A fuel-pellet works moves trays of pellets between presses, furnaces and inspection on hand carts. It wants an under-ride lifting AGV with turntable, together with the tray rack that it carries. People load the rack where it stands; the vehicle drives beneath it, lifts it and turns it to suit the next machine. The plan is 150 sets a year. The works runs and repairs its own fleet, so wearing parts must be easy to reach and few kinds of spares should cover them.

The trays exist: stainless, 260 × 255 mm, nesting at 10 mm pitch, seven to a stack, six stacks to a rack. So do the floor codes and the 48 V chargers, whose two spring fingers, 60 mm apart and 150 mm above the floor, press on one end of the vehicle. The floor is dry, dusty concrete. People use the same aisles, so ISO 3691-4 applies.

| Need | Target or limit |
|---|---|
| Lifted load, rack included | 500 kg |
| Goods, shared by six stacks | 4,100 N |
| One row or column at full weight, the other stacks empty trays | carried in any heading |
| Plan size, vehicle with rack | 1,250 × 1,100 mm |
| Turning circle on the spot | 1.6 m |
| Tray height with rack parked | 650 to 900 mm |
| Rack's feet above floor when carried | at least 30 mm |
| Travel speed | at least 1.4 m/s |
| Raise or lower; half turn | 3.5 s; 5 s |
| Floor out of plane under one wheel | 8 mm |
| Laden stop from top speed | 2.5 m |
| Work between charges | 8 h |
| Vehicle alone, for the service hoist | 250 kg |
| Price, vehicle and rack | €25,000 |

---

I start from the heaviest case. The lift raises 500 kg plus about 50 kg of its own moving parts, or 5.4 kN. The vehicle should weigh about 200 kg, so 700 kg rolls. Partly filled racks are the awkward case, because two full stacks on one side pull the load's centre far off the middle.

**Keeping grip on a poor floor**

The two drive wheels stand in the middle, 520 mm apart and directly under the turntable, so the vehicle turns on the spot. Castors carry the ends. If all six supports were fixed to the chassis, an 8 mm hollow under the middle would leave both drive wheels in the air. Sprung wheels are the usual cure. Stopping 700 kg at 0.7 m/s² takes 490 N, and at a friction of 0.33 that needs about 750 N on each wheel. Springs that strong would carry 1.5 of the empty vehicle's 2.0 kN and leave little on the castors.

I let the load press the wheels down instead. Each wheel shares a rocker with a rear castor, pivoted 185 mm behind the axle. The front castors share a bridge that swings on a lengthwise pin, 305 mm ahead of the axle. The chassis then rests on three pins, and a twisted floor cannot unload a wheel. Chassis and load press with 6.5 kN. Going forward, with the castors trailing by 32 mm, 273/458 of that goes to the rockers, or 1.9 kN each, and 152/337 of this reaches the wheel. With the rocker's own weight this makes about 1.0 kN, and just under 0.8 kN in reverse. A wheel 10 mm low asks 10/273, or 2.1°, of its rocker, which stops at 2.4°. The bridge stops at 1.8°.

Arms and bridge are S355 plate with welded bosses. The pins are 42CrMo4 and run in bronze bushes.

**One motor, four times**

Price and spares both favour a single motor: 48 V, 400 W, 1.27 N m, with a brake.

- **Wheels:** a 20:1 right-angle gearbox gives 23 N m after losses, or 230 N at each 200 mm wheel, and 1.57 m/s at 3,000 rpm. The stop needs 245 N a wheel, well under the 680 N peak. The gearbox is rated at 44 N m. The load on the wheel goes into two 6205 bearings in their own housing, so the gearbox passes only torque.
- **Turntable:** rack and load have an inertia of 500/12 × (1.1² + 0.9²) = 84 kg m². Reaching 45°/s in 0.7 s takes 94 N m. A 20:1 gearbox and a 6:1 gear pair give 130 N m. The pinion then carries 22 N m, half its gearbox's rating.
- **Lift:** 10:1 and a 5 mm screw lead give 25 mm/s. The load turns the motor back with 5,400 × 0.005/2π/10 = 0.43 N m, and its brake holds 1.3 N m.

**Lifting without filling the middle**

One camera must see the floor and another the rack, both on the turntable's axis. That rules out a single central screw. A scissor is flat, but with 300 mm arms starting 50 mm high it needs 5.4/0.169 = 32 kN of push. Three 20 × 5 ball screws on a 215 mm radius carry 1.8 kN each under a centred load and leave the centre open. One toothed belt turns all three, pulling about 180 N. Three chromed 25 mm posts guide the carriage.

The carriage is milled from 20 mm aluminium. Before its windows, a disc that size weighs 12 kg; in steel it would weigh 34 kg, which matters for the hoist. A bought slewing ring with outer teeth joins it to the steel lifting plate. No cable enters the turning part.

The stroke is 60 mm. The lowered pad stands at 430 mm and the parked rack's bearers at 455 mm, so 25 mm is clearance and 35 mm lifts the feet.

**The rack, and loads on one side**

The frame is sawn 40 mm aluminium profile with cast corner brackets. It takes about 17 m, or 31 kg. Steel tube of 2 mm wall would weigh 40 kg and need a welding fixture. Deck and stands are stainless sheet, to suit the trays.

The rack lies free on the pad, on a square of bearers. One column at its rating puts 140 kg at 368 mm. With 94 kg of rack and trays, the centre lies 140 × 368/234 = 220 mm out, 43 mm inside the rubber's edge. At some 260 mm above the pad, that tips at about 1.6 m/s², over twice the stopping ramp.

**Making 150 a year**

The chassis is laser-cut S235, partly bent, welded in a fixture; the pivot seats are reamed in line afterwards. This needs no casting tools. The yellow cover is vacuum-formed ABS, because an injection mould for a 940 mm body would weigh heavily on 150 covers a year. The light-bar lenses are small, and 600 a year justify a mould. Housings are turned. Castors, wheels, gearboxes, screws and most of the electrics are bought.

**Power, stopping and cables**

A 48 V, 30 Ah battery sits over the rear castors. Safety scanners look out of a groove at each end, with contact strips below. A safety relay chooses the scanners' fields from measured speed and watches the braking ramp; the navigation computer has no part in it. Cables to rockers and carriage hang in slack loops. Cover and hatch each unplug at one keyed connector.

**Assembly and service**

Rockers, bridge and castors go into the welded chassis first, then floor electrics and shelves. The lift is built on the bench and lowered in whole, with its belt fitted last so that the nuts stand level within a tooth. Battery, band, cover and plate follow. For service the cover lifts off over the plate. With the band off too, a wheel comes out sideways through an arch in the side rib. Four M10 threads in the plate take eye bolts for the hoist.

**Check against the brief**

- **500 kg lifted:** met; the drive is rated at 9 kN against 5.4 kN.
- **4,100 N of goods:** missed by a little. With a 94 kg rack this makes 512 kg, so goods must stay at 406 kg or the rack must lose 12 kg. The lift could take 512 kg with 5.5 of its 9 kN, and a lighter rack would tip sooner: may the 500 kg rise?
- **One row or column, any heading:** missed. A fully rated column turned to one side leaves an estimated 40 N on the far wheel under braking. It must travel turned to the rear; at the front it leaves both drive wheels too little grip for the ramp. Without the other stands' 16 kg of trays, the centre lies 250 mm out, 13 mm inside the rubber's edge; the rack would tip at about 0.5 m/s² and must be set down again at once. A load cell between each ball nut and the carriage must find the load's centre as the feet leave the floor, and the safety relay must block any further lift or drive that is unsafe. How the cells sit between the screwed faces, and how the relay, which has no input for them, reads them safely, must still be worked out. So must a way to let the rack down while driving is blocked, because the relay's one stop line takes the torque off all four drives. Any heading would need a longer, wider wheelbase: may the heavy side always travel to the rear?
- **Plan size:** met, 1,110 × 972 mm over feet and contact strips.
- **Turning circle:** met, 1.42 m.
- **Tray height:** met, 732 to 802 mm.
- **Feet clear:** missed on an uneven floor. On a flat one an even load leaves 35 mm less about 2 mm of bow in the rails. An 8 mm hollow under a rear castor lowers its pivot in reverse by 8 × 185/273 = 5.4 mm and the foot at that corner by about twice that, leaving some 22 mm. Shorter legs must turn part of the 25 mm clearance into lift; with a one-sided load the margin is thinner still, to be tested.
- **Speed:** met by the gearing, 1.57 m/s.
- **Lift and half turn:** about 2.7 s and 4.7 s with ramps; to be tested.
- **Floor:** met by the swing angles: 8/273 asks 1.7° of a rocker's 2.4°, and 8/380 asks 1.2° of the bridge's 1.8°. Steps are weaker: I estimate 2 mm from rest and 5 mm with a run-up, still to be tested. Higher steps would need larger front castors.
- **Stop:** 1.57²/1.4 plus 0.15 s of delay gives 2.0 m; to be tested on dusty floor.
- **Eight hours:** 1,440 Wh, wholly drained, allows 180 W on average; the need must be worked out from the works' rounds, and is to be tested.
- **Hoist:** about 200 kg without the added scanners, brakes and load cells, to be weighed with them. My budget for vehicle and empty rack was 255 kg, and the pieces add up to nearer 290.
- **Chargers:** met; two copper contacts stand 60 mm apart at that height.
- **Codes and trays:** the floor camera sees 135 mm, and the stands have slots for tongues under the trays; both must be checked against the works' own.
- **Wear and spares:** one kind each of motor, servo drive, drive wheel and castor serves throughout. The belt is shown going on only with the lift on the bench, so a way to change it in place must be worked out.
- **ISO 3691-4:** missed, because no safety sensor covers the flanks, a broken belt drops the rack and nothing yet keeps the vehicle from driving with a load that would tip; the rest is to be assessed. Each scanner sees about 180°, so the strip beside each flank has only an ordinary ultrasonic sensor. That gap must be closed before people stand next to a turning rack. Each flank needs a safety scanner of its own; room beside the wheels must be found.
- **Price:** not costed; a priced parts list is needed before release. The common motor, cut-and-welded chassis, formed cover and sawn rack serve it; two more scanners, three brakes and the load cells will add to it.

There are two more weak spots. The screws have no brake of their own, so if the belt breaks the rack drops 35 mm onto its feet. That can crush a foot, so each screw needs a power-off brake that also closes when the belt breaks. Whether it fits below the pulley, and how far the rack falls before it grips, is still to be checked. After a hard jolt the chassis can sit back on the rockers' stops, with the rear contact strip about 3 mm off the floor, before it settles again. A floor 8 mm out of plane can then press the strip and stop the vehicle, so the strip must be shallower, and the stops may have to come closer.

**A rack that can drop, tip or strike**

None of the changes called for above is in the model that follows. Those against drops, tipping and blind flanks hold up its release. So do the priced parts list and the buyer's two answers, since a no would change the rack or the chassis.

design.py (build123d, millimetres) builds the pieces and their assembly, and ends with product, the parts list, where each made piece names the folder of its shop programs. Its other words: bodies: what moves as one, the first standing still; joins: how the copies of a body hold; joints: a tree, each at 0 in the pose drawn; loose: taken away before the rest moves; stops: copies that meet at the end of a range; couples: gears, screws, belts and cables; rolls: how it runs on the floor; cables: drawn only; order: each copy with the way it comes from, and how far; show: about six seconds of the product at work; along: threaded on before the wire is fixed; carries: the load of its use; yearly: how many are made in a year; spec: the ratings, loads, sizes and flows of such a product; drives: what moves each axis; tools: tool points with their payload; unit: two parts of one bought reducer or screw. Part 1 of 5:

FILE: design.py
"""Under-ride lifting AGV with turntable, carrying a tray rack. The control end faces -y; the lift is raised."""

import functools
import math

from build123d import *


# ---------------------------------------------------------------- sizes

# Body, seen from above: straight flanks and two bowed ends
LENGTH, WIDTH = 940, 620
BOW_R, BOW_ANGLE, CORNER_R = 580, 30, 35
BOW_Y = BOW_R - LENGTH / 2  # each bow's centre lies this far past the middle

# Shell
SHELL_Z, TOP_Z, EDGE_R, WALL = 121, 385, 22, 4
DRAFT = 1  # the walls lean in
OPENING_D, COLLAR_W, COLLAR_H = 540, 10, 20  # the shell lifts off over the plate
COLLAR_SCREWS = 6
SHELL_SCREW_Z, SHELL_SCREW_Y = 140, (-320, -130, 130, 320)
SHELL_GAP, SHELL_PAD = 3, (5.5, 20, 3.5)  # the ribs stand clear of the formed wall; rubber washers at the screws take up its scatter
LAMP_Z, LAMP_ANGLE, LAMP_L, LAMP_H, LAMP_R = 301, 19, 156, 22, 6
LENS_WALL, LENS_RIM, LENS_PROUD, LENS_GLUE = 2.5, 5, 1, 0.4
LAMP_BOARD, LAMP_BOSS_X, LAMP_BOARD_Z, LAMP_PLUG_X = (140, 18), 62, -17, 42
HATCH_W, HATCH_TOP, HATCH_R, SEAM = 500, 255, 30, 1.5
FLAP_X, FLAP_TOP, FLAP_R = 108, 180, 15
HATCH_SCREWS = [(-238, 133), (-230, 238), (230, 238), (94, 133)]
FLAP_SCREWS = [(120, 150), (238, 150)]
FRAME_T, FRAME_LAP, INSERT = 7.5, 20, (5, 6)  # rebate behind the hatch, with brass inserts
PANEL = WALL + 0.15  # the mean wall and a glue line; gap-filling glue and the switches' nuts take up the rest
BUTTON_Z, POCKET_ANGLE, POCKET_DEPTH, POCKET_H, BUTTON_PITCH = 210, 14, 11, 35, 36
BUTTON_X = [BUTTON_PITCH * (k - 2) for k in range(5)]  # the last is the stop button
BUTTON_HOLE, STOP_HOLE = 19.25, 22.5  # panel holes of 19 mm and 22 mm switches (IEC 60947-5-1)
REAR_STOP_ANGLE = 24
FRAME_WINDOWS = [((-222, 15), (SHELL_Z + 22, HATCH_TOP - 18), 20), ((-40, 236), (BUTTON_Z - 27, BUTTON_Z + 27), 26),
                 ((FLAP_X + 26, HATCH_W / 2 - 28), (SHELL_Z + 14, FLAP_TOP - 8), 10)]

# Blue band, with the scanner groove
BAND_T, BAND_Z, BAND_TOP = 1.5, 28.5, 120
BAND_SCREW_X, BAND_SCREW_Y = 291, (160, 320)
GROOVE_Z, GROOVE_TOP, GROOVE_ANGLE, GROOVE_BACK, GROOVE_W = 53, 78, 25.5, 400, 504
RANGER_Z, RANGER_BEZEL, RANGER_HOLE = 97, (38, 24), (32, 18)
SONAR_Y, SONAR_Z, SONAR_BEZEL, SONAR_HOLE = 205, 80, (46, 56), (34, 44)
EDGE_ANGLE, EDGE_Z, EDGE_PROUD = 30, 16, 16  # contact strips under the band
EDGE_SCREWS, EDGE_SCREW_INSET = (-22, 0, 22), 20

# Chassis
BASE_Z, BASE_T, BASE_INSET = 30, 8, 3
BASE_TOP = BASE_Z + BASE_T
BULKHEAD_Y, BULKHEAD_T, TAB_X, TAB_END = 250, 6, (150, 225), 196
RIB_T, RIB_L, RIB_CREST, ARCH_R = 5, 720, 245, 106  # a wheel comes off sideways through the arch
WEB_X, STAY_Y = 218, -112  # inner face of the webs and rear face of the stays that carry the deck beside the front ball screws
CABLE_WINDOW = (160, (48, 140), 15)  # width, heights and corner radius
DECK_Z, DECK_T, DECK_W, DECK_EAR = 200, 12, 456, (588, 30)
DECK_TOP = DECK_Z + DECK_T
DECK_SCREWS = [(s * x, e * 222) for x in (167, 208) for s in (1, -1) for e in (1, -1)]
CASTOR_X, CASTOR_Y, CASTOR_H, CASTOR_D, CASTOR_TRAIL = 190, 305, 122, 100, 32
CASTOR_PLATE, CASTOR_BOLTS, CASTOR_TYRE, CASTOR_GAP = (100, 85, 4), (80, 60), 25, 16  # twin wheels
CASTOR_WELL, CASTOR_ARCH, ARCH_TOP = 182, 164, 141  # room to swivel, in base plate and bulkheads
SHELF_LEDGE_X, SHELF_LEDGE_T, SHELF_LEDGE_TOP = 250, 8, 130  # the shelves stand on two ledges, outside the castor bridge's swing

# Servo motor with 60 mm flange, and planetary gearboxes of frame size 60
FRAME, MOTOR_L, MOTOR_SPIGOT, MOTOR_PCD, SHAFT_D, KEY_W = 60, 145, 50, 70, 14, 5
MOTOR_PLUGS = [(-70, 12), (-120, -12)]  # mouths of the power and the encoder plug: along and across the motor
GEAR_SPIGOT, GEAR_PCD, GEAR_SHAFT, GEAR_SHOULDER = 40, 52, 40, 9
ANGLE_BOX, ANGLE_INPUT, INLINE_BOX = 105, 70, 95  # from the output face to the motor's axis, and on to its flange
WHEEL_RATIO, LIFT_RATIO, TURN_RATIO = 20, 10, 20

# Drive units, measured outward from the gearbox's face
TRACK, WHEEL_D, WHEEL_W, WHEEL_PCD, WHEEL_PILOT = 520, 200, 50, 54, 40
AXLE_Z = WHEEL_D / 2
ARM_X, ARM_T, ARM_HUB, ARM_RECESS, ARM_WEB = 186, 20, 104, 66, 12
HUB_PCD, HUB_FLANGE, HUB_END = 84, (99, 10), 72
WHEEL_BEARING, WHEEL_BEARING_AT = (25, 52, 15), (22, 57)  # 6205
BEARING_SPACER, BEARING_FLOAT = (25.2, 32, 44.5), 0.2  # bore, outside, centring collar; it is so much longer than the housing's shoulder
AXLE_START, AXLE_FLANGE, CLIP_GROOVE = 10, (76, 86), (23.9, 1.3)  # groove to DIN 471
CLIP_Z = WHEEL_BEARING_AT[0] - 0.1

# Each swing arm is a rocker, with a drive wheel before its pivot and a rear castor behind it
# The wheels carry about a quarter of chassis and load, and the rockers' own weight
# The pivots lie behind the centre of chassis and load, also with one full column at the rear
# After a harder jolt the chassis sits back on the rockers' toes, with the rear contact strip 3 mm off the floor
PIVOT_Y, PIVOT_Z, PIVOT_HUB = 185, 65, 46
SWING = 2.4  # degrees each way: a wheel follows 10 mm of unevenness between its castors, then steel meets steel
TOE, ARM_BELLY, TAIL_END, TAIL_Z = 20, 90, 245, (112, 140)  # the toe's half length; the height of the arm's lower edge; the tail, level with its upper edge
SHOE_T, SHOE_FROM, SHOE_TONGUE = 12, 200, 50
SHOE_TOP = CASTOR_H + SHOE_T
SWING_SIN, SWING_COS = math.sin(math.radians(SWING)), math.cos(math.radians(SWING))
TOE_Z = PIVOT_Z + (BASE_TOP - PIVOT_Z + (PIVOT_Y + TOE) * SWING_SIN) / SWING_COS  # the wheel sinks until the toe under its hub meets the base plate
ROCKER_STOP_Y, ROCKER_STOP_L, HEX_M10 = 68, 60, (16, 6.4, 8.4)  # a hexagon bolt under the deck; across flats, height of head and of nut
ROCKER_STOP_Z = PIVOT_Z + (TAIL_Z[1] - PIVOT_Z + (PIVOT_Y - ROCKER_STOP_Y + HEX_M10[0] / 2) * SWING_SIN) / SWING_COS  # and rises until the arm meets that bolt's head
PIN_D, PIN_SPIGOT, PIN_FITS, PIN_THREAD = 20, 16, (19.95, 15.96), 22
BUSH, BOSS_D, BOSS_COLLAR = (24, 20, 28, 2), 34, 38  # bush: outside, length, flange, its thickness
BLOCK_X, BLOCK_T, BLOCK_FOOT, WEB_FROM, END_PLAY = 142, 10, 80, 95, 0.25  # block and web are welded against a gauge, then reamed in line
BOSS_ENDS = (BLOCK_X + END_PLAY + BUSH[3] - ARM_X, WEB_X - END_PLAY - BUSH[3] - ARM_X)
PIN_L = WEB_X + BLOCK_T + 2 - BLOCK_X

# The front castors share a bridge that swings on a pin along the vehicle: the chassis rests on three pins, and a twisted floor takes no load off a wheel
BRIDGE_SWING = 1.8  # degrees each way: one front castor 12 mm below the other, then the bridge lies on a leg of its cradle
BRIDGE_T, BRIDGE_BELLY, BRIDGE_SADDLE = 12, (30, 41), (55, 100)  # half width and height of its lower edge, and of the dip that the cables cross
BRIDGE_HORN, BRIDGE_TONGUE = (92, 132), 40  # each end stands in the slot of a shoe, so far off the middle
BRIDGE_SPAN, BRIDGE_PLAY, BRIDGE_PIN_THREAD = 60, 0.5, 14  # from the pivot block to the cradle's face; play at each end
CRADLE_X, CRADLE_T, CRADLE_R, CRADLE_TOP, CRADLE_NOTCH = 98, 8, 10, 138, (92, 6)
CRADLE_Y = CASTOR_Y + BRIDGE_SPAN / 2 + CRADLE_T
BRIDGE_STOP_Z = PIVOT_Z + CRADLE_X * math.sin(math.radians(BRIDGE_SWING))
BRIDGE_BOSS_ENDS = tuple(BRIDGE_T / 2 + s * (BRIDGE_SPAN / 2 - BRIDGE_PLAY - BUSH[3]) for s in (-1, 1))
BRIDGE_PIN_L = BRIDGE_SPAN + CRADLE_T + 2

# Lift
STROKE, OVERRUN, LIFT_R = 60, 2, 215
SCREW_ANGLES, POST_ANGLES = (90, 210, 330), (30, 150, 270)
SCREW_D, SCREW_LEAD, SCREW_Z, SCREW_L, SCREW_END, SCREW_KEY, SCREW_TAP = 20, 5, 226, 186, 67, 46, 12
SCREW_BEARING, HOUSING_D, HOUSING_PILOT, HOUSING_PCD, CAP_T = (15, 35, 11), 70, 45, 57, 5  # 7202
LOCK_NUT = (24, 8.6)
NUT_PCD, NUT_ANGLES = 47, (0, 45, 135, 180, 225, 315)  # ball nut to DIN 69051-5
POST_D, POST_PILOT, POST_SINK, POST_THREAD, POST_CAP = 25, 20, 44, 22, (34, 6)
GUIDE_D, GUIDE_L, GUIDE_FLANGE, GUIDE_WELL, GUIDE_BUSH = 44, 80, 10, 16, (28, 25)
BELT_PITCH, BELT_W, BELT_LAND, BELT_BACK, BELT_TOOTH, PULLEY_TEETH = 5, 20, 0.57, 1.17, 1.9, 30  # HTD 5M
PULLEY_R = PULLEY_TEETH * BELT_PITCH / (2 * math.pi)
PULLEY_Z, PULLEY_FACE, PULLEY_L = 158, 22, 33
LIFT_DRIVE, IDLER_SPREAD, IDLER_Y, IDLER_D, IDLER_L = (-80, -198), 50, -152.5, 40, 25
MOUNT, MOUNT_BOLTS, MOUNT_SLOT = (100, 70, 8), (84, 40), (6, 7)  # plate that carries a gearbox; travel and width of its slots
JACK, JACK_GAP, JACK_BOLTS, JACK_Z = (36, 12, 12), 9, 24, 194.5  # block whose screw pushes that plate and tensions the belt
LIMIT_ANGLE, LIMIT_Z, LIMIT_GAP, LIMIT_SLOT = 150, (274, 322), 2, (6, 12.5)

# Carriage and turntable, as raised
PAD_Z, PAD_T, PLATE_D, PLATE_T = 490, 4, 530, 10
PLATE_Z = PAD_Z - PAD_T - PLATE_T
SLEEVE_D, SLEEVE_T, SLEEVE_Z, SLEEVE_TOP = PLATE_D, 1.5, 372, 473  # flush with the plate, so that no ledge comes down on the collar
SLEEVE_SCREWS = (45, 135, 225, 315)
CARRIAGE_Z, CARRIAGE_T, CARRIAGE_D, RING_SEAT = 408, 20, SLEEVE_D - 2 * SLEEVE_T - 0.5, 2
CARRIAGE_TOP = CARRIAGE_Z + CARRIAGE_T
RING_BORE, RING_RACE, RING_PCD, RING_BOLTS, RING_H = 250, 304, (272, 330), 12, (40, 36)  # inner, outer
MODULE, RING_TEETH, PINION_TEETH, PINION_W, BACKLASH = 3, 120, 20, 31.5, 0.12
TURN_ANGLE, TURN_R, HOME_ANGLE = 300, MODULE * (RING_TEETH + PINION_TEETH) / 2, 60
SIGHT_D, RETAINER, REGISTER = 80, (28, 5), (RING_BORE - 0.1, RING_RACE + 2)
EYE_THREAD, EYE_PCD, EYE_COLLAR = 10, 480, 28  # the vehicle is craned by four eye bolts DIN 580 in the plate
FOOT_TOP = CARRIAGE_Z - GUIDE_L - STROKE - OVERRUN
POST_TOP = CARRIAGE_Z - GUIDE_WELL + OVERRUN

# Electrics
BATTERY, BATTERY_Y, STRAP_T, STRAP_W, STRAP_PITCH = (340, 134, 222), 337, 2, 30, 64
TRAY_T, TRAY_Z, TRAY_TOP, LEDGE_Z, TRAY_LEG_X, TRAY_LEG_END = 3, 148, 182, 174, 86, 365  # the tray stands clear of the rockers
FOAM, FOAM_SQUEEZED, FOAM_X = (40, STRAP_W, 5), 3.5, 144  # pads between strap and battery
STRAP_H = TRAY_Z + TRAY_T + BATTERY[2] + FOAM_SQUEEZED - LEDGE_Z
CHARGE_BLOCK, CHARGE_Z, CONTACT_X, CONTACT_W, CONTACT_T = (120, 58, 45), 125, 30, 36, 3
CONTACT_SCREW, CONTACT_STUD = 40, (0, -22)  # the screw only holds a contact on its block; the lug is clamped metal to metal on the stud
CHARGE_Y = BATTERY_Y + BATTERY[1] / 2 + 2 * TRAY_T
DRIVER, DRIVER_X, DRIVER_Y, DRIVER_BOLTS = (32, 110, 85), (-75, -35, 5, 45), -170, [(-9, 61), (-9, -61)]
CHOPPER, CHOPPER_AT, CHOPPER_BOLTS, CHOPPER_PLUG = (56, 110, 24), (104, -150), [(0, 61), (0, -61)], (-16, -43)  # the base plate cools it
SHELF, SHELF_Y, SHELF_POSTS = (420, 96, 3), -308, (15, 85)
LOWER_SHELF_W, SHORT_POST_X, SHELF_POST_PITCH = 556, 266, 60
POST_STUD, PILLAR_THREAD, SHORT_POST_STUD = 16, 14, 10  # each long post stands on a clinch stud, flush under the lower shelf; the short posts carry that shelf
SHELF_Z = (SHELF_LEDGE_TOP + SHELF_POSTS[0], SHELF_LEDGE_TOP + sum(SHELF_POSTS) + SHELF[2])
RAIL_L, RAIL_BOLTS = 350, 320  # top-hat rail to EN 60715, 35 x 7.5
APRON_X, APRON_Z = (-132, 8), 160  # the upper shelf's apron faces the hatch with isolator, fuses and the covers' sockets
SERVICE_RAIL, SERVICE_RAIL_L, SERVICE_BOLTS = (-78, 190), 94, 70
COVER_SOCKETS, RESCUE_AT, TONGUE_W = {"Hatch": (-10, 176), "Shell": (-10, 212)}, (178, -410, 161), 36
SOCKET_HOLE, SOCKET_BACK, PLUG_L = 16.25, 18, 52  # M16 circular connectors to IEC 61076-2-106
STRIP, STRIP_AT, HARNESS_Z, HARNESS_CLIPS = (14, 40, 12), (22, 210), 335, (-130, 60, 250)  # terminal strips in hatch and shell; clips along the shell's left flank
IO_BOARD, IO_X, IO_HOLES, IO_POST, BOARD_T = (150, 90), -95, (140, 80), 10, 1.6
IO_PLUGS = {"supply": (-54, -36), "lamps": (-34, -36), "buttons": (-6, -36), "rangers": (25, -36), "can": (50, -36),
            "relay": (-54, 36), "sonars": (-30, 36), "limits": (-2, 36), "home": (24, 36), "buzzer": (50, 36)}
DRIVER_PLUGS = {"supply": (-1, 76), "speed": (-1, 58), "can in": (-1, 40), "can out": (-1, 22),
                "motor": (1, 72), "encoder": (1, 52), "stop in": (1, 32), "stop out": (1, 13)}  # end, height
BATTERY_SOCKETS = {"main": (1, 115, 26), "charge": (1, 75, 20), "can": (-1, 115, 14), "switch": (-1, 75, 12)}  # side, height, diameter
COMPUTER, COMPUTER_X, COMPUTER_BOLTS = (136, 84, 52), 90, 148
COMPUTER_SOCKETS = [(28 * k - 30, z) for z in (13, 35) for k in range(4)]  # M12, all toward the hatch
HAT_W, HAT_SPAN, HAT_H, HAT_T, HAT_BOLTS, CAMERA_BOLTS = 56, 84, 72, 2, 116, 38
CAMERA_POST, FLOOR_SIGHT = 50, 96  # the floor camera's lens stands 100 high and sees 135 mm of floor, with no glass to mirror its lamp
SCANNER_Y, SCANNER_W, SCANNER_Z, SCANNER_H, BRACKET_T = 402, 100, 81, 40, 3  # the scanners hang upside down
SCAN_HEAD, SCAN_HEAD_Y, SCAN_BOLTS, SCAN_PLUG_Y = (76, 40), 412, 60, (388, 368)
DUCT_X, DUCT, DUCT_BOLTS = 270, (40, 512, 40), 482
GUARD_X, GUARD_T, GUARD_H = (231, 294), 1.5, 12  # a steel channel carries each duct over its wheel
DUCT_Z = DECK_TOP + GUARD_T
GROMMET_D, GROMMET_LIP, LEAD_HOLE, TRIM = 22, 2, 11, (1.2, 4)  # the edge trim's wall and flange
DECK_GROMMETS = {8: [(-60, -52), (90, -52)], 6: [(-94, -52), (56, -52)]}  # by cable: to the lift motor, to the turn motor
WALL_GROMMET = (262, 170)  # for a side sensor's cable
P_CLIP_Z, P_CLIP_TAB, P_CLIPS = 4, (11, 2.5), {5: (120, 0, 0), 3: (15, 140, 180)}  # by cable: x, y and heading on the deck

# Rack of 40 x 40 profile with 8 mm slots
RACK_W, RACK_D, RACK_TOP, RAIL_PITCH, LEG_Z, FOOT_Z, FOOT_THREAD = 1100, 900, 680, 110, 108, 35, 32
PROFILE, SLOT, SLOT_LIP, SLOT_DEEP, CORE_D = 40, 8.2, 4.5, 12.2, 10.2
STRINGER_X, CROSS_Y = 210, 190
JOIST_X, CODE_PLATE = 184, (120, 420, 3)
# The rack lies free on the pad. With trays on every stand, one column at its rated load would tip it at 1.6 m/s2, over twice the stopping ramp
# With the other stands cleared, a column of trays full of pellets would tip it at 2.4 m/s2; one at its rated load needs those trays as a counterweight
BEARER_AT = 245  # a square of bearers lies on the pad's rim, so that a rack with one full row or column stands
GUSSET, GUSSET_W, GUSSET_T, GUSSET_HOLE = 35, 28, 5, 20
RACK_DECK_T, RACK_DECK_RIM, RACK_DECK_SCREWS = 2.5, 20, [(s * x, y) for x in (530, JOIST_X) for s in (1, -1) for y in (-300, 0, 300)]
STAND, STAND_T, STAND_POST, STAND_LIP, STAND_SEAM = (296, 260, 85), 2, 26, 12, 5
STAND_X, STAND_Y = (-368, 0, 368), (-191, 191)
TRAY, TRAY_SHEET, TRAY_LIP, TRAY_LEAN, TRAYS = (260, 255, 10), 1, 6, 5, 7
TRAY_TONGUE, TRAY_SLOT, TRAY_TONGUE_Y = (16, 3), (3, 18), 90  # each tray stands in slots of the tray or stand below

# Metric fasteners: pitch, clearance hole; head diameter, head height and key of ISO 4762, ISO 7380 and ISO 10642
PITCH = {3: 0.5, 4: 0.7, 5: 0.8, 6: 1, 8: 1.25, 10: 1.5, 12: 1.75}
CLEAR = {3: 3.4, 4: 4.5, 5: 5.5, 6: 6.6, 8: 9, 10: 11}
CLINCH = {4: (5.4, 7.9, 2), 5: (6.4, 8.7, 2), 6: (8.7, 11, 4)}  # self-clinching nuts: hole, body, height
WASHER_T = 1.6
CAP_HEAD = {3: (5.5, 3, 2.5), 4: (7, 4, 3), 5: (8.5, 5, 4), 6: (10, 6, 5), 8: (13, 8, 6), 10: (16, 10, 8)}
BUTTON_HEAD = {4: (7.6, 2.2, 2.5), 5: (9.5, 2.75, 3), 6: (10.5, 3.3, 4), 8: (14, 4.4, 5)}
SUNK_HEAD = {4: (8.96, 2.48, 2.5), 5: (11.2, 3.1, 3), 8: (17.92, 4.96, 5)}

# Emergency stop button, 22 mm with 40 mm head, and circlip DIN 471 25 x 1.2
STOP_D, STOP_COLLAR, STOP_COLLAR_H, STOP_HEAD, STOP_HEAD_H, STOP_RISE, STOP_TRAVEL = 22, 29.5, 11, 40, 19, 39, 5
STOP_PANEL, STOP_MAX_PANEL, STOP_NUT, STOP_NUT_H, STOP_DEEP, STOP_BLOCK, STOP_SCREW = 2, 5, 29, 6, 47, (10, 38), 5.5
CLIP_T, CLIP_LUG, CLIP_B, CLIP_HOLE, CLIP_WIDE, CLIP_GAP = 1.2, 4.4, 3, 2, 4, 4.2

# ---------------------------------------------------------------- helpers

LOW, HIGH = (Align.CENTER, Align.CENTER, Align.MIN), (Align.CENTER, Align.CENTER, Align.MAX)
CUT, KEEP = Mode.SUBTRACT, Mode.INTERSECT
LEAN = math.tan(math.radians(DRAFT))
FLIP = Rot(180, 0, 0)
ENDS = (Location(), Rot(0, 0, 180))  # front and rear; the rear repeats the front's bow, band, sensors and light bars


def polar(r, angle):
    return r * math.cos(math.radians(angle)), r * math.sin(math.radians(angle))


def circle_of(d, count, start=0):
    return [polar(d / 2, start + 360 * k / count) for k in range(count)]


def corners(w, h):
    return [(s * w / 2, t * h / 2) for s in (1, -1) for t in (1, -1)]


def facing(origin, z, x):
    return Location(Plane(origin=origin, x_dir=x, z_dir=z))


def rod(d, z0, z1, at=((0, 0),), mode=Mode.ADD):
    """Cylinders along z, added to or cut from the part that is being built."""
    with Locations(*[(x, y, min(z0, z1)) for x, y in at]):
        Cylinder(d / 2, abs(z1 - z0), align=LOW, mode=mode)


def block(xs, ys, zs, mode=Mode.ADD):
    """A box between two values on each axis."""
    with Locations(tuple(sum(s) / 2 for s in (xs, ys, zs))):
        Box(*(abs(s[1] - s[0]) for s in (xs, ys, zs)), mode=mode)


def drilled(d, depth, *places):
    """Holes down the -z of each place."""
    with Locations(*[p * Pos(0, 0, 1) for p in places]):
        Cylinder(d / 2, depth + 1, align=HIGH, mode=CUT)


def tapped(d, depth, *places):
    """Blind threads, drilled three pitches deeper."""
    drilled(d, depth, *places)
    drilled(d - PITCH[d], depth + 3 * PITCH[d], *places)


def sunk(d, depth, *places):
    """Clearance holes with a 90 degree countersink for ISO 10642."""
    drilled(CLEAR[d], depth, *places)
    head = SUNK_HEAD[d][0] / 2
    with Locations(*[p * Pos(0, 0, 1) for p in places]):
        Cone(1, head + 1, head, align=HIGH, mode=CUT)


def half_section(*points):
    """A closed outline of (diameter, z), to be revolved about z."""
    with BuildSketch(Plane.XZ) as section:
        Polygon(*[(d / 2, z) for d, z in points], align=None)
    return section.sketch


def bends(points, radii):
    """Start, way in, end and way out of the arc that rounds each corner of a polyline."""
    for a, b, c, r in zip(points, points[1:], points[2:], radii):
        u, v = (b - a).normalized(), (c - b).normalized()
        run = r * math.tan(math.radians(u.get_angle(v)) / 2)
        yield b - u * run, u, b + v * run, v


def rounded(points, radii):
    edges, last = [], points[0]
    for start, way, end, _ in bends(points, radii):
        edges += [Edge.make_line(last, start), Edge.make_tangent_arc(start, way, end)]
        last = end
    return edges + [Edge.make_line(last, points[-1])]


def folded(plane, points, t, radius):
    """Section of a bent sheet: the points follow one face, the metal lies to their left, the radii are inside ones."""
    face = [Vector(p) for p in points]
    ways = [(b - a).normalized() for a, b in zip(face, face[1:])]
    left = [Vector(-w.Y, w.X) for w in ways]
    back = [p + (m + n) * (t / (1 + m.dot(n))) for p, m, n in zip(face, left[:1] + left, left + left[-1:])]
    radii = radius if isinstance(radius, tuple) else [radius] * (len(face) - 2)
    outside = [u.cross(v).Z > 0 for u, v in zip(ways, ways[1:])]
    edges = rounded(face, [r + t * o for r, o in zip(radii, outside)]) + rounded(back, [r + t * (not o) for r, o in zip(radii, outside)])
    section = Face(Wire(edges + [Edge.make_line(face[k], back[k]) for k in (0, -1)]))
    return plane * (section if section.normal_at().Z > 0 else -section)


def window(xs, ys, r, mode=CUT):
    """A rounded rectangle between two values on each axis of the sketch that is being drawn."""
    with Locations((sum(xs) / 2, sum(ys) / 2)):
        RectangleRounded(abs(xs[1] - xs[0]), abs(ys[1] - ys[0]), r, mode=mode)


def round_holes(d, points):
    with Locations(*points):
        Circle(d / 2, mode=CUT)


def end_line(inset, y=0):
    """The front half of the body's outline, before its corners and its bow are rounded."""
    tip = (BOW_R - inset) / math.cos(math.radians(BOW_ANGLE)) - BOW_Y
    x = WIDTH / 2 - inset
    knee = tip - x * math.tan(math.radians(BOW_ANGLE))
    return [Vector(p) for p in ((-x, -y), (-x, -knee), (0, -tip), (x, -knee), (x, -y))]


def plan(inset):
    """The body's outline, seen from above."""
    front = end_line(inset)
    points = front[:4] + [-p for p in front[1:4]] + front[:1]
    edges = rounded(points, [CORNER_R - inset, BOW_R - inset, CORNER_R - inset] * 2)
    return Face(Wire(edges[1:-1] + [Edge.make_line(edges[-1] @ 0, edges[0] @ 1)]))


@functools.cache
def skin(inset):
    """The shell's outer body, or that body so far under its surface."""
    with BuildPart() as body:
        extrude(Pos(0, 0, SHELL_Z) * plan(inset), amount=TOP_Z - SHELL_Z - inset, dir=(0, 0, 1), taper=DRAFT)
        fillet(body.edges().group_by(Axis.Z)[-1], EDGE_R - inset)
    return body.part


def bow_r(z):
    return BOW_R - max(z - SHELL_Z, 0) * LEAN


def on_bow(angle, z, lean=0):
    """A place on the front's surface: z points out, y up."""
    s, c = math.sin(math.radians(angle)), math.cos(math.radians(angle))
    return facing((bow_r(z) * s, BOW_Y - bow_r(z) * c, z), (s, -c, 0), (c, s, 0)) * Rot(-lean, 0, 0)


def on_front(x, z):
    return on_bow(math.degrees(math.asin(x / bow_r(z))), z, DRAFT)


FLANK = facing((WIDTH / 2, 0, SHELL_Z), (1, 0, 0), (0, 1, 0)) * Rot(-DRAFT, 0, 0)  # on the right flank: z out, y up
SHELL_SCREWS = [end * FLANK * Pos(y, SHELL_SCREW_Z - SHELL_Z) for end in ENDS for y in SHELL_SCREW_Y]
LAMPS = [end * on_bow(s * LAMP_ANGLE, LAMP_Z) for end in ENDS for s in (-1, 1)]
POCKET = on_bow(POCKET_ANGLE, BUTTON_Z) * Pos(0, 0, -POCKET_DEPTH)
REAR_STOP = ENDS[1] * on_bow(REAR_STOP_ANGLE, BUTTON_Z, DRAFT)
RANGER = on_bow(0, RANGER_Z)
SONAR = facing((-WIDTH / 2, -SONAR_Y, SONAR_Z), (-1, 0, 0), (0, -1, 0))
FRONT_VIEW = Plane.XZ.offset(LENGTH / 2 + 10)  # sketches on it are cut toward +y
SCREWS = [polar(LIFT_R, a) for a in SCREW_ANGLES]
POSTS = [polar(LIFT_R, a) for a in POST_ANGLES]
ROCKER_STOPS = [(s * (ARM_X + ARM_T / 2), ROCKER_STOP_Y) for s in (-1, 1)]
IDLERS = [(LIFT_DRIVE[0] + s * IDLER_SPREAD, IDLER_Y) for s in (-1, 1)]
JACK_AT = (LIFT_DRIVE[0], LIFT_DRIVE[1] + MOUNT[1] / 2 + JACK_GAP + JACK[1] / 2)
JACK_SCREWS = [(s * JACK_BOLTS / 2, 0) for s in (1, -1)]
JACK_SCREW = facing((0, JACK[1] / 2, JACK_Z - DECK_Z), (0, 1, 0), (1, 0, 0))
TURN_DRIVE = polar(TURN_R, TURN_ANGLE)
TURN_MOUNT = Pos(*TURN_DRIVE) * Rot(0, 0, TURN_ANGLE + 90)
NUT_PLACES = [Pos(*polar(LIFT_R, a)) * Rot(0, 0, a + 90) for a in SCREW_ANGLES]
LIMITS = Pos(*polar(LIFT_R, LIMIT_ANGLE))  # the two lift switches look at this guide from +x
LIMIT_BRACKET_X, LIMIT_BOLTS = GUIDE_D / 2 + 20, [(68, 10), (68, -10)]
EDGE_HOLES = [tuple((on_bow(a, 0) * Pos(0, 0, -EDGE_SCREW_INSET)).position)[:2] for a in EDGE_SCREWS]
EDGE_LEAD = tuple((on_bow(-8, 0) * Pos(0, 0, -EDGE_SCREW_INSET)).position)[:2]
P_CLIP_PLACES = {d: Pos(x, y, DECK_TOP) * Rot(0, 0, a) for d, (x, y, a) in P_CLIPS.items()}
SHELF_FEET = [(SHORT_POST_X, s * SHELF_POST_PITCH / 2) for s in (1, -1)]
SCANNER_FOOT = [(s * SCAN_BOLTS / 2, -SCANNER_Y + SCANNER_W / 2 + 28) for s in (1, -1)]


def shifted(points, *centres):
    return [(x + cx, y + cy) for cx, cy in centres for x, y in points]


def placed(points, *places):
    return [tuple((place * Pos(*p)).position)[:2] for place in places for p in points]


def toothed(teeth, backlash):
    """Outline of a spur gear with 20 degree involute teeth, one of them on +x."""
    pitch = MODULE * teeth / 2
    base, root, tip = pitch * math.cos(math.radians(20)), pitch - 1.25 * MODULE, pitch + MODULE
    involute = lambda r: math.tan(a := math.acos(min(base / r, 1))) - a
    half = lambda r: math.degrees((math.pi * MODULE / 2 - backlash) / (2 * pitch) + involute(pitch) - involute(r))
    start = max(base, root)
    radii = [start + (tip - start) * k / 4 for k in range(5)]
    edges = []
    for k in range(teeth):
        a, step = 360 * k / teeth, 360 / teeth
        for s in (-1, 1):
            flank = [Vector(polar(r, a + s * half(r))) for r in radii]
            edges.append(Edge.make_spline(flank) if teeth < 50 else Edge.make_three_point_arc(*flank[::2]))
            if start > root:
                edges.append(Edge.make_line(polar(root, a + s * half(start)), flank[0]))
        edges.append(Edge.make_three_point_arc(*[polar(tip, a + s * half(tip)) for s in (-1, 0, 1)]))
        edges.append(Edge.make_three_point_arc(*[polar(root, a + b) for b in (half(start), step / 2, step - half(start))]))
    return Face(Wire(edges))


# ---------------------------------------------------------------- covers


def make_shell():
    with BuildPart() as shell:
        add(skin(0))
        add(skin(WALL), mode=CUT)
        rod(OPENING_D, TOP_Z - 2 * WALL, TOP_Z + 1, mode=CUT)
        rod(CLEAR[4], TOP_Z - 2 * WALL, TOP_Z + 1, circle_of(OPENING_D + COLLAR_W, COLLAR_SCREWS, 30), CUT)
        extrude(hatch_outline(SEAM), amount=-120, mode=CUT)
        extrude(charge_notch(), amount=-40, mode=CUT)
        for lamp in LAMPS:
            extrude(lamp * Pos(0, 0, 2) * lamp_outline(0.5), amount=-20, mode=CUT)
        drilled(STOP_HOLE, 2 * WALL, REAR_STOP)
        sunk(5, 2 * WALL, *SHELL_SCREWS)
    return shell.part


def hatch_outline(grow):
    with BuildSketch(FRONT_VIEW) as outline:
        window((-HATCH_W / 2 - grow, HATCH_W / 2 + grow), (SHELL_Z - 60, HATCH_TOP + grow), HATCH_R + grow, Mode.ADD)
    return outline.sketch


def flap_outline(grow, right):
    with BuildSketch(FRONT_VIEW) as outline:
        window((FLAP_X - grow, WIDTH), (SHELL_Z - 60, FLAP_TOP + grow), FLAP_R + grow, Mode.ADD)
        with Locations((right, 0)):
            Rectangle(WIDTH, 2 * TOP_Z, align=(Align.MIN, Align.CENTER), mode=CUT)
    return outline.sketch


def charge_notch():
    with BuildSketch(FRONT_VIEW) as outline:
        window((-CHARGE_BLOCK[0] / 2 - 2, CHARGE_BLOCK[0] / 2 + 2), (SHELL_Z - 20, CHARGE_Z + CHARGE_BLOCK[2] + 6), 5, Mode.ADD)
    return ENDS[1] * outline.sketch


def lamp_outline(grow):
    with BuildSketch() as outline:
        RectangleRounded(LAMP_L + 2 * grow, LAMP_H + 2 * grow, LAMP_R + grow)
    return outline.sketch


def pocket(grow):
    """The hollow that holds the buttons, or that hollow grown by the wall."""
    with BuildPart() as hollow:
        with BuildSketch(Plane.XY.offset(-grow)):
            height = POCKET_H + 2 * grow * math.tan(math.radians(30))
            SlotCenterToCenter(BUTTON_X[-1] - BUTTON_X[0], height)
        extrude(amount=POCKET_DEPTH + grow + 4, taper=-30)
        fillet(hollow.edges().group_by(Axis.Z)[0], 3 + grow)
    return POCKET * hollow.part


def make_hatch():
    with BuildPart() as hatch:
        add(skin(0) - pocket(0))
        add(skin(WALL) - pocket(WALL), mode=CUT)
        extrude(hatch_outline(0), amount=-120, mode=KEEP)
        extrude(flap_outline(SEAM, HATCH_W / 2 + 10), amount=-120, mode=CUT)
        drilled(BUTTON_HOLE, 2 * WALL, *[POCKET * Pos(x, 0) for x in BUTTON_X[:-1]])
        drilled(STOP_HOLE, 2 * WALL, POCKET * Pos(BUTTON_X[-1], 0))
        sunk(4, 2 * WALL, *[on_front(*p) for p in HATCH_SCREWS])
    return hatch.part


def make_flap():
    with BuildPart() as flap:
        add(skin(0))
        add(skin(WALL), mode=CUT)
        extrude(flap_outline(0, HATCH_W / 2), amount=-120, mode=KEEP)
        sunk(4, 2 * WALL, *[on_front(*p) for p in FLAP_SCREWS])
    return flap.part


def frame_windows():
    with BuildSketch(FRONT_VIEW) as windows:
        for xs, zs, r in FRAME_WINDOWS:
            window(xs, zs, r, Mode.ADD)
    return windows.sketch


def make_hatch_frame():
    with BuildPart() as frame:
        add(skin(PANEL))
        add(skin(PANEL + FRAME_T), mode=CUT)
        extrude(hatch_outline(FRAME_LAP), amount=-130, mode=KEEP)
        extrude(frame_windows(), amount=-130, mode=CUT)
        drilled(INSERT[0], 20, *[on_front(*p) for p in HATCH_SCREWS + FLAP_SCREWS])
    return frame.part


def make_collar():
    with BuildPart() as collar:
        rod(OPENING_D + 2 * COLLAR_W, 0, COLLAR_H)
        rod(OPENING_D, 0, COLLAR_H, mode=CUT)
        tapped(4, 10, *[Pos(*p) * FLIP for p in circle_of(OPENING_D + COLLAR_W, COLLAR_SCREWS, 30)])
    return collar.part


def behind_lamp(depth):
    """All that lies more than this far behind the shell's surface at a light bar, in the lens's coordinates."""
    return Solid.make_cylinder(bow_r(LAMP_Z) - depth, 200, Plane(origin=(0, -100, -bow_r(LAMP_Z)), x_dir=(0, 0, -1), z_dir=(0, 1, 0)))


def make_lens():
    rim = WALL + LENS_GLUE
    with BuildPart() as cap:
        extrude(Pos(0, 0, -14) * lamp_outline(0.1), amount=18, taper=1)
        add(behind_lamp(-LENS_PROUD), mode=KEEP)
    with BuildPart() as room:
        extrude(Pos(0, 0, -20) * lamp_outline(0.2 - LENS_WALL), amount=22, taper=1)
        add(behind_lamp(LENS_WALL - LENS_PROUD), mode=KEEP)
    with BuildPart() as lens:
        extrude(Pos(0, 0, -20) * lamp_outline(LENS_RIM), amount=20, taper=1)
        add(behind_lamp(rim), mode=KEEP)
        add(cap.part)
        add(behind_lamp(rim + LENS_WALL), mode=CUT)
        add(room.part, mode=CUT)
        with Locations(*[(s * LAMP_BOSS_X, 0, LAMP_BOARD_Z) for s in (1, -1)]):  # bosses for the board
            Cone(2.8, 3, 13, align=LOW)
            Cone(1.2, 1.08, 11.5, align=LOW, mode=CUT)
    return lens.part


def make_lamp_board():
    with BuildPart() as board:
        with BuildSketch():
            RectangleRounded(*LAMP_BOARD, 2)
            round_holes(3.2, [(s * LAMP_BOSS_X, 0) for s in (1, -1)])
        extrude(amount=BOARD_T)
    return board.part


def sector(r0, r1, angle, z):
    """Part of a ring about the front bow's centre."""
    arc = lambda r: [Vector(*polar(r, a - 90), z) + Vector(0, BOW_Y) for a in (-angle, 0, angle)]
    inner, outer = arc(r0), arc(r1)
    return Face(Wire([Edge.make_three_point_arc(*outer), Edge.make_line(outer[2], inner[2]), Edge.make_three_point_arc(*inner[::-1]), Edge.make_line(inner[0], outer[0])]))


def make_band():
    x, near, step, far = WIDTH / 2, 0.5, BAND_SCREW_Y[0] - 30, BAND_SCREW_Y[1] + 20
    with BuildPart() as band:
        radii = (CORNER_R - BAND_T, BOW_R - BAND_T, CORNER_R - BAND_T)
        extrude(folded(Plane.XY.offset(BAND_Z), end_line(0, near), BAND_T, radii), amount=BAND_TOP - BAND_Z)
        block((-x - 1, x + 1), (-far - 2, 0), (BAND_Z, BAND_Z + 4), CUT)
        for points in ([(x - 28, BAND_Z), (x, BAND_Z), (x, BAND_Z + 10)], [(-x, BAND_Z + 10), (-x, BAND_Z), (28 - x, BAND_Z)]):
            extrude(folded(Plane.XZ.offset(near), points, BAND_T, BAND_T), amount=far - near)  # flanges under the base plate
        block((20 - x, x - 20), (-step, 0), (BAND_Z, BASE_Z), CUT)  # clear of the wheels
        rod(CLEAR[5], BAND_Z, BASE_Z, [(s * BAND_SCREW_X, -y) for s in (1, -1) for y in BAND_SCREW_Y], CUT)
        extrude(sector(BOW_R - 5, BOW_R + 5, GROOVE_ANGLE, GROOVE_Z), amount=GROOVE_TOP - GROOVE_Z, dir=(0, 0, 1), mode=CUT)
        for place, hole in ((RANGER, RANGER_HOLE), (SONAR, SONAR_HOLE)):
            with Locations(place):
                Box(*hole, 10, mode=CUT)
    return band.part


def scanner_notch():
    with BuildSketch() as notch:
        r = SCAN_HEAD[0] / 2 + 2
        with Locations((0, r - SCAN_HEAD_Y)):
            SlotCenterToCenter(2 * r, 2 * r, rotation=90)
    return notch.sketch


def make_groove_liner():
    with BuildPart() as liner:
        points = [(-LENGTH / 2, GROOVE_Z - BAND_T), (BAND_T - GROOVE_BACK, GROOVE_Z - BAND_T), (BAND_T - GROOVE_BACK, GROOVE_TOP)]
        extrude(folded(Plane.YZ, points, BAND_T, BAND_T), amount=GROOVE_W / 2, both=True)
        rod(2 * (BOW_R - BAND_T - 0.1), 0, BAND_TOP, [(0, BOW_Y)], KEEP)
        extrude(scanner_notch(), amount=BAND_TOP, mode=CUT)
    return liner.part


def make_groove_roof():
    with BuildPart() as roof:
        with BuildSketch(Plane.XY.offset(GROOVE_TOP)):
            with Locations((0, BAND_T + 3 - GROOVE_BACK)):
                Rectangle(GROOVE_W, 100, align=(Align.CENTER, Align.MAX))
            with Locations((0, BOW_Y)):
                Circle(BOW_R - BAND_T - 0.1, mode=KEEP)
            add(scanner_notch(), mode=CUT)
        extrude(amount=BAND_T)
    return roof.part


# ---------------------------------------------------------------- chassis


def base_threads():
    """The base plate's tapped holes by size."""
    band = [p for y in BAND_SCREW_Y for p in corners(2 * BAND_SCREW_X, 2 * y)]
    drivers = shifted(DRIVER_BOLTS, *[(x, DRIVER_Y) for x in DRIVER_X]) + shifted(CHOPPER_BOLTS, CHOPPER_AT)
    return {5: band + placed(SCANNER_FOOT, *ENDS) + [(0, s * HAT_BOLTS / 2) for s in (1, -1)], 4: drivers + placed(EDGE_HOLES, *ENDS)}


def make_base_plate():
    with BuildPart() as plate:
        with BuildSketch():
            add(plan(BASE_INSET))
            for s in (1, -1):
                window((s * (TRACK / 2 - 32), s * WIDTH), (-92, 92), 10)
            round_holes(CASTOR_WELL, corners(2 * CASTOR_X, 2 * CASTOR_Y))
            round_holes(FLOOR_SIGHT, [(0, 0)])
            round_holes(LEAD_HOLE, placed([EDGE_LEAD], *ENDS))
            for d, points in base_threads().items():
                round_holes(d, points)
        extrude(amount=BASE_T)
    return plate.part


def rib_x(z):
    """The inner face of a side rib, which leans with the shell."""
    return WIDTH / 2 - WALL - SHELL_GAP - RIB_T - (z - SHELL_Z) * LEAN


def cable_window(grow):
    w, (low, high), r = CABLE_WINDOW
    with BuildSketch() as outline:
        window((-w / 2 - grow, w / 2 + grow), (low - grow, high + grow), r + grow, Mode.ADD)
    return outline.sketch


def make_bulkhead():
    outer = BULKHEAD_Y + BULKHEAD_T
    with BuildPart() as bulkhead:
        with BuildSketch(Plane.XZ.offset(-outer)):
            Polygon((-rib_x(BASE_TOP), BASE_TOP), (rib_x(BASE_TOP), BASE_TOP), (rib_x(DECK_Z), DECK_Z), (-rib_x(DECK_Z), DECK_Z), align=None)
            add(cable_window(0), mode=CUT)
            round_holes(GROMMET_D, [WALL_GROMMET])
            for s in (1, -1):
                window((s * (TAB_X[0] - BULKHEAD_T), s * (TAB_X[1] + BULKHEAD_T)), (DECK_Z - 18, DECK_Z + 20), 2.5)
                window((s * (CASTOR_X - CASTOR_ARCH / 2), s * (CASTOR_X + CASTOR_ARCH / 2)), (0, ARCH_TOP), 20)
                window((s * (ARM_X - 3), s * (ARM_X + ARM_T + 3)), (AXLE_Z, AXLE_Z + ARM_HUB / 2 + 3), 6)  # a swing arm slides in here
        extrude(amount=BULKHEAD_T)
        for x in (TAB_X[0], -TAB_X[1]):  # tabs that carry the deck
            extrude(folded(Plane.YZ.offset(x), [(outer, DECK_Z - 25), (outer, DECK_Z), (TAB_END, DECK_Z)], BULKHEAD_T, 8), amount=TAB_X[1] - TAB_X[0])
        rod(6, DECK_Z - BULKHEAD_T, DECK_Z, [p for p in DECK_SCREWS if p[1] > 0], CUT)
    return bulkhead.part


def make_side_rib():
    """Lies flat; y counts up from the shell's lower edge."""
    low, axle, high, crest = BASE_TOP - SHELL_Z + 0.1, AXLE_Z - SHELL_Z, DECK_Z - SHELL_Z, RIB_CREST - SHELL_Z
    half = [(RIB_L / 2, low), (RIB_L / 2, 35), (BULKHEAD_Y + 20, high), (ARCH_R + 30, high), (ARCH_R - 40, crest)]
    with BuildPart() as rib:
        with BuildSketch():
            Polygon(*half, *[(-x, y) for x, y in half[::-1]], align=None)
            with Locations((0, axle - ARCH_R)):
                SlotCenterToCenter(2 * ARCH_R, 2 * ARCH_R, rotation=90, mode=CUT)
            for s in (1, -1):
                window((s * 160, s * 234), (low + 14, high - 25), 10)  # the reamer and the pivot pin pass here
                window((s * 278, s * 340), (low + 20, -15), 12)
            round_holes(5, [(y, SHELL_SCREW_Z - SHELL_Z) for y in SHELL_SCREW_Y])
        extrude(amount=RIB_T)
    return rib.part


def make_deck_web():
    """Lies flat; x counts along the vehicle. It is notched round the bulkhead's tab and the castor."""
    with BuildPart() as web:
        with BuildSketch():
            Polygon((-BULKHEAD_Y, BASE_TOP), (STAY_Y, BASE_TOP), (STAY_Y, DECK_Z), (-BULKHEAD_Y, DECK_Z), align=None)
            window((-BULKHEAD_Y - 10, 4 - TAB_END), (DECK_Z - 22, DECK_Z + 10), 5)
            window((-BULKHEAD_Y - 30, CASTOR_WELL / 2 + 4 - CASTOR_Y), (0, ARCH_TOP), 20)
            window((64 - BULKHEAD_Y, STAY_Y - 30), (BASE_TOP + 28, DECK_Z - 50), 20)
        extrude(amount=BULKHEAD_T)
    return web.part


def make_deck_stay():
    """Lies flat; it closes the corner from the web to the side rib."""
    x, top = WEB_X + BULKHEAD_T, DECK_Z - 20
    with BuildPart() as stay:
        with BuildSketch():
            Polygon((x, BASE_TOP), (rib_x(BASE_TOP), BASE_TOP), (rib_x(top), top), (x, top), align=None)
            round_holes(40, [(x + 38, z) for z in (80, 138)])
        extrude(amount=BULKHEAD_T)
    return stay.part

def make_pivot_web():
    """Lies flat; x counts along the vehicle. It stands between the base plate and the deck, and is notched round the bulkhead's tab, the castor and its shoe."""
    well, shoe, under, over = CASTOR_Y - CASTOR_WELL / 2 + 2, SHOE_FROM - 8, CASTOR_H - 8, ARCH_TOP + 4
    with BuildPart() as web:
        with BuildSketch() as outline:
            Polygon((WEB_FROM, BASE_TOP), (well, BASE_TOP), (well, under - 20), (shoe, under), (shoe, over), (BULKHEAD_Y, over), (BULKHEAD_Y, DECK_Z), (WEB_FROM, DECK_Z), align=None)
            fillet(outline.vertices().filter_by_position(Axis.X, shoe - 1, well + 1).filter_by_position(Axis.Y, PIVOT_Z, DECK_Z), 8)
            window((TAB_END - 4, BULKHEAD_Y + 10), (DECK_Z - 22, DECK_Z + 10), 5)
            window((WEB_FROM + 20, PIVOT_Y - 25), (BASE_TOP + 24, DECK_Z - 22), 15)
            round_holes(PIN_D, [(PIVOT_Y, PIVOT_Z)])
        extrude(amount=BLOCK_T)
    return web.part


def make_pivot_block():
    """Lies flat like the pivot web."""
    foot, top, r = BLOCK_FOOT / 2, PIVOT_Z + POST_CAP[0] / 2 + 4, POST_CAP[0] / 2 + 1
    with BuildPart() as pivot:
        with BuildSketch():
            half = [(foot, BASE_TOP), (foot, BASE_TOP + 12), (r, top)]
            Polygon(*[(PIVOT_Y + y, z) for y, z in half], *[(PIVOT_Y - y, z) for y, z in half[::-1]], align=None)
            round_holes(PIN_SPIGOT, [(PIVOT_Y, PIVOT_Z)])
        extrude(amount=BLOCK_T)
    return pivot.part


def make_bridge_cradle():
    """A U on the base plate. Its face holds the bridge's pin over the scanner bracket's foot; its legs stop the bridge, and rise against the front bulkhead."""
    x, back, r = CRADLE_X, -BULKHEAD_Y - BULKHEAD_T, PIVOT_HUB / 2
    with BuildPart() as cradle:
        extrude(folded(Plane.XY.offset(BASE_TOP), [(-x, back), (-x, -CRADLE_Y), (x, -CRADLE_Y), (x, back)], CRADLE_T, CRADLE_R), amount=PIVOT_Z - BASE_TOP)
        with BuildSketch(Plane.YZ.offset(-x), Plane.YZ.offset(x - CRADLE_T)):
            Polygon((BRIDGE_T - CASTOR_Y, PIVOT_Z), (back, PIVOT_Z), (back, CRADLE_TOP), (back - 10, CRADLE_TOP), align=None)
        extrude(amount=CRADLE_T)
        with BuildSketch(Plane.XZ.offset(CRADLE_Y)):
            Polygon((-3 * r, PIVOT_Z), (3 * r, PIVOT_Z), (r, PIVOT_Z + r), (-r, PIVOT_Z + r), align=None)
        extrude(amount=-CRADLE_T)
        with BuildSketch(Plane.XZ.offset(CRADLE_Y)):
            window((-CRADLE_NOTCH[0] / 2, CRADLE_NOTCH[0] / 2), (BASE_Z, BASE_TOP + CRADLE_NOTCH[1]), 4, Mode.ADD)
            with Locations((0, PIVOT_Z)):
                Circle(PIN_D / 2)
        extrude(amount=-CRADLE_T, mode=CUT)
    return cradle.part


def make_shelf_ledge():
    """Its origin lies midway between the front castors; it is welded to the side rib and the bulkhead."""
    half = CASTOR_Y - BULKHEAD_Y - BULKHEAD_T
    with BuildPart() as ledge:
        block((SHELF_LEDGE_X, rib_x(SHELF_LEDGE_TOP)), (-half, half), (0, SHELF_LEDGE_T))
        rod(6, 0, SHELF_LEDGE_T, SHELF_FEET, CUT)
    return ledge.part


def make_castor_bridge():
    """Lies flat, with its origin on the pin; it rises to the shoes clear of the swivelling wheels."""
    inner, outer = BRIDGE_HORN
    half = [BRIDGE_BELLY, (CRADLE_X - CRADLE_T - 6, BRIDGE_STOP_Z), (CRADLE_X + 2, BRIDGE_STOP_Z), (outer, CASTOR_H), (outer, SHOE_TOP), (inner, SHOE_TOP), BRIDGE_SADDLE]
    with BuildPart() as bridge:
        with BuildSketch() as outline:
            Polygon(*[(s * x, z - PIVOT_Z) for s in (1, -1) for x, z in half[::s]], align=None)
            fillet(outline.vertices().filter_by_position(Axis.X, 1 - inner, inner - 1), 12)
            round_holes(BOSS_D, [(0, 0)])
        extrude(amount=BRIDGE_T)
    return bridge.part


def make_bridge_shoe():
    """Its origin lies over a front castor's swivel; the bridge's end is welded into its slot, flush with its top."""
    x, y = CASTOR_PLATE[0] / 2, CASTOR_PLATE[1] / 2
    start, slot = (horn - CASTOR_X for horn in BRIDGE_HORN)
    with BuildPart() as shoe:
        with BuildSketch() as outline:
            Polygon((start, -BRIDGE_TONGUE / 2), (-x, -y), (x, -y), (x, y), (-x, y), (start, BRIDGE_TONGUE / 2), align=None)
            fillet(outline.vertices().group_by(Axis.X)[-1], 8)
            with Locations((slot, 0)):
                Rectangle(CASTOR_X, BRIDGE_T + 0.2, align=(Align.MAX, Align.CENTER), mode=CUT)
            round_holes(8, corners(*CASTOR_BOLTS))
        extrude(amount=SHOE_T)
    return shoe.part


def make_bridge_boss():
    return bush_boss(BRIDGE_BOSS_ENDS, 0.2)


def make_bridge_pin():
    return shouldered_pin(BRIDGE_PIN_L, 5, BRIDGE_PIN_THREAD)


def make_castor_plate():
    race, crown = CASTOR_H - CASTOR_PLATE[2], CASTOR_D + 3
    with BuildPart() as plate:
        with BuildSketch(Plane.XY.offset(CASTOR_H)):
            RectangleRounded(*CASTOR_PLATE[:2], 8)
            round_holes(CLEAR[8], corners(*CASTOR_BOLTS))
        extrude(amount=-CASTOR_PLATE[2])
        revolve(half_section((0, crown - 5), (24, crown - 5), (24, crown - 0.1), (16, crown - 0.1), (16, race - 8), (72, race - 8), (72, race), (0, race)), Axis.Z)  # race and kingpin
    return plate.part


def make_castor_fork():
    """One leg between the twin wheels."""
    crown, axle, half = CASTOR_D + 3, CASTOR_D / 2, CASTOR_GAP / 2
    with BuildPart() as fork:
        with BuildSketch(Plane.YZ):
            Polygon((-26, crown), (CASTOR_TRAIL - 11, axle - 8), (CASTOR_TRAIL + 14, axle), (36, crown), align=None)
            with Locations((CASTOR_TRAIL, axle)):
                Circle(15)
        extrude(amount=half - 0.5, both=True)
        rod(24.4, crown - 6, crown, mode=CUT)
        rod(76, crown, CASTOR_H - CASTOR_PLATE[2] - 8.05)
        rod(16.1, crown, CASTOR_H, mode=CUT)
        with Locations(Pos(0, CASTOR_TRAIL, axle) * Rot(0, 90, 0)):
            Cylinder(6, CASTOR_GAP + 2 * CASTOR_TYRE)
            Cylinder(10, CASTOR_GAP + 7.8)
            with Locations(*[(0, 0, s * (half + CASTOR_TYRE - 1.95)) for s in (1, -1)]):
                Cylinder(10, 3.9)
    return fork.part


def make_castor_wheel():
    half = CASTOR_TYRE / 2
    with BuildPart() as wheel:
        Cylinder(CASTOR_D / 2, CASTOR_TYRE)
        fillet(wheel.edges().filter_by(GeomType.CIRCLE), 3)
        for s in (1, -1):
            rod(26, s * (half - 4), s * half, mode=CUT)
        Hole(6.04)
    return wheel.part


# ---------------------------------------------------------------- motors and gearboxes


def keyed_shaft(z0, z1, key_from):
    """A 14 mm shaft end with its key to DIN 6885."""
    revolve(half_section((0, z0), (SHAFT_D, z0), (SHAFT_D, z1 - 0.5), (SHAFT_D - 1, z1), (0, z1)), Axis.Z)
    block((4, SHAFT_D / 2 + 2), (-KEY_W / 2, KEY_W / 2), (key_from, z1 - 2))


def keyway(d, w, z0, z1):
    block((0, d / 2 + {4: 1.8, 5: 2.3}[w]), (-w / 2 - 0.01, w / 2 + 0.01), (z0, z1), CUT)


def make_motor():
    """The shaft points along +z from the flange; the plugs stand on the +x side and face the flange."""
    with BuildPart() as motor:
        with BuildSketch():
            RectangleRounded(FRAME, FRAME, 4)
            round_holes(CLEAR[4], circle_of(MOTOR_PCD, 4, 45))
        extrude(amount=-8)
        for z0, z1, side in ((-8, -80, FRAME - 1), (-80, -116, FRAME), (-116, -MOTOR_L, FRAME - 3)):  # stator, brake, encoder cap
            with BuildSketch(Plane.XY.offset(z0)):
                Rectangle(side, side)
                Rectangle(FRAME + 1, FRAME + 1, rotation=45, mode=KEEP)
            extrude(amount=z1 - z0)
        rod(MOTOR_SPIGOT, 0, 3)
        for z, y in MOTOR_PLUGS:
            block((FRAME / 2 - 10, FRAME / 2 + 16), (y - 8, y + 8), (z - 20, z - 4))
            rod(12, z - 4, z, [(FRAME / 2 + 9, y)])
        rod(17.1, -30, 3, mode=CUT)
        rod(34, -76, -30, mode=CUT)
    return motor.part


def make_motor_rotor():
    with BuildPart() as rotor:
        rod(33, -75.9, -30.1)
        rod(17, -31, 3)
        keyed_shaft(3, 30, 8)
    return rotor.part


def gearbox_nose(depth):
    """Planetary stages, spigot and four M5, with the room for the output shaft."""
    revolve(half_section((0, -80), (FRAME, -80), (FRAME, -50), (FRAME - 1, -49), (FRAME, -48), (FRAME, -1), (FRAME - 2, 0), (GEAR_SPIGOT, 0), (GEAR_SPIGOT, 2.5), (GEAR_SPIGOT - 1, 3), (0, 3)), Axis.Z)
    rod(5, -12, 0, circle_of(GEAR_PCD, 4, 45), CUT)
    rod(17.1, -depth, 3, mode=CUT)
    rod(41, -40, -20, mode=CUT)


def motor_flange(place, depth):
    """The square flange that takes a motor, with the room for the input hub; z points at the motor."""
    with Locations(place):
        Box(FRAME, FRAME, 15, align=HIGH)
    drilled(MOTOR_SPIGOT, 3.5, place)
    drilled(28.1, 36, place)
    drilled(12.1, depth, place)
    with Locations(place * Pos(0, 0, -28)):  # seat of the input bearing
        Cylinder(18.05, 8.1, mode=CUT)
    drilled(4, 12, *[place * Pos(*p) for p in circle_of(MOTOR_PCD, 4, 45)])


ANGLE_FLANGE = facing((ANGLE_INPUT, 0, -ANGLE_BOX), (1, 0, 0), (0, 0, -1))
INLINE_FLANGE = Pos(0, 0, -INLINE_BOX) * FLIP


def make_angle_gearbox():
    """The output shaft points along +z from the face; the motor lies toward +x."""
    with BuildPart() as case:
        with Locations((0, 0, -ANGLE_BOX)):
            Box(FRAME, FRAME, FRAME)
        chamfer(case.edges(), 3)
        with Locations(ANGLE_FLANGE):
            Cylinder(27, ANGLE_INPUT - 25, align=HIGH)
        gearbox_nose(ANGLE_BOX + 10)
        motor_flange(ANGLE_FLANGE, ANGLE_INPUT)
    return case.part


def make_inline_gearbox():
    with BuildPart() as case:
        gearbox_nose(50)
        motor_flange(INLINE_FLANGE, 50)
    return case.part


def gearbox_output(depth):
    with BuildPart() as shaft:
        rod(17, -depth, GEAR_SHOULDER)
        rod(40, -39.9, -20.1)  # planet carrier
        keyed_shaft(GEAR_SHOULDER, GEAR_SHAFT, GEAR_SHOULDER + 2)
        rod(5, GEAR_SHAFT - 14, GEAR_SHAFT, mode=CUT)
    return shaft.part


def gearbox_input(reach):
    """In the motor's coordinates."""
    with BuildPart() as hub:
        rod(28, 4, 35.9)
        rod(36, 24, 32)  # bearing
        rod(12, 35, reach)
        rod(SHAFT_D + 0.02, 4, 31, mode=CUT)
        keyway(SHAFT_D, KEY_W, 4, 31)
    return hub.part


def make_angle_output():
    return gearbox_output(ANGLE_BOX + 9)


def make_angle_input():
    return gearbox_input(ANGLE_INPUT - 9)


def make_inline_output():
    return gearbox_output(46)


def make_inline_input():
    return gearbox_input(INLINE_BOX - 46.5)


# ---------------------------------------------------------------- drive units: z runs outward along the axle, x to the pivot


ARM_PIVOT = (PIVOT_Y, PIVOT_Z - AXLE_Z)


def make_swing_arm():
    r, (under, top) = PIVOT_HUB / 2, TAIL_Z
    side = [(0, ARM_BELLY), (PIVOT_Y - 60, ARM_BELLY), (PIVOT_Y - r, PIVOT_Z - r), (PIVOT_Y + r, PIVOT_Z - r), (PIVOT_Y + r, PIVOT_Z + 10), (TAIL_END, under), (TAIL_END, top), (0, top)]
    toe = [(-TOE, TOE_Z), (TOE, TOE_Z), (2 * TOE, ARM_BELLY), (-2 * TOE, ARM_BELLY)]
    with BuildPart() as arm:
        with BuildSketch() as outline:
            Circle(ARM_HUB / 2)
            for points in (side, toe):
                Polygon(*[(y, z - AXLE_Z) for y, z in points], align=None)
            fillet([v for v in outline.vertices() if 1.5 * TOE < v.X < TAIL_END - 1], 12)
            round_holes(GEAR_SPIGOT, [(0, 0)])
            round_holes(BOSS_D, [ARM_PIVOT])
            round_holes(CLEAR[5], circle_of(GEAR_PCD, 4, 45))
            round_holes(8, circle_of(HUB_PCD, 4, 45))
        extrude(amount=ARM_T)
        rod(ARM_RECESS, ARM_WEB, ARM_T, mode=CUT)
    return arm.part


def make_left_swing_arm():
    with BuildPart() as arm:
        mirror(make_swing_arm(), Plane.XZ)
    return arm.part
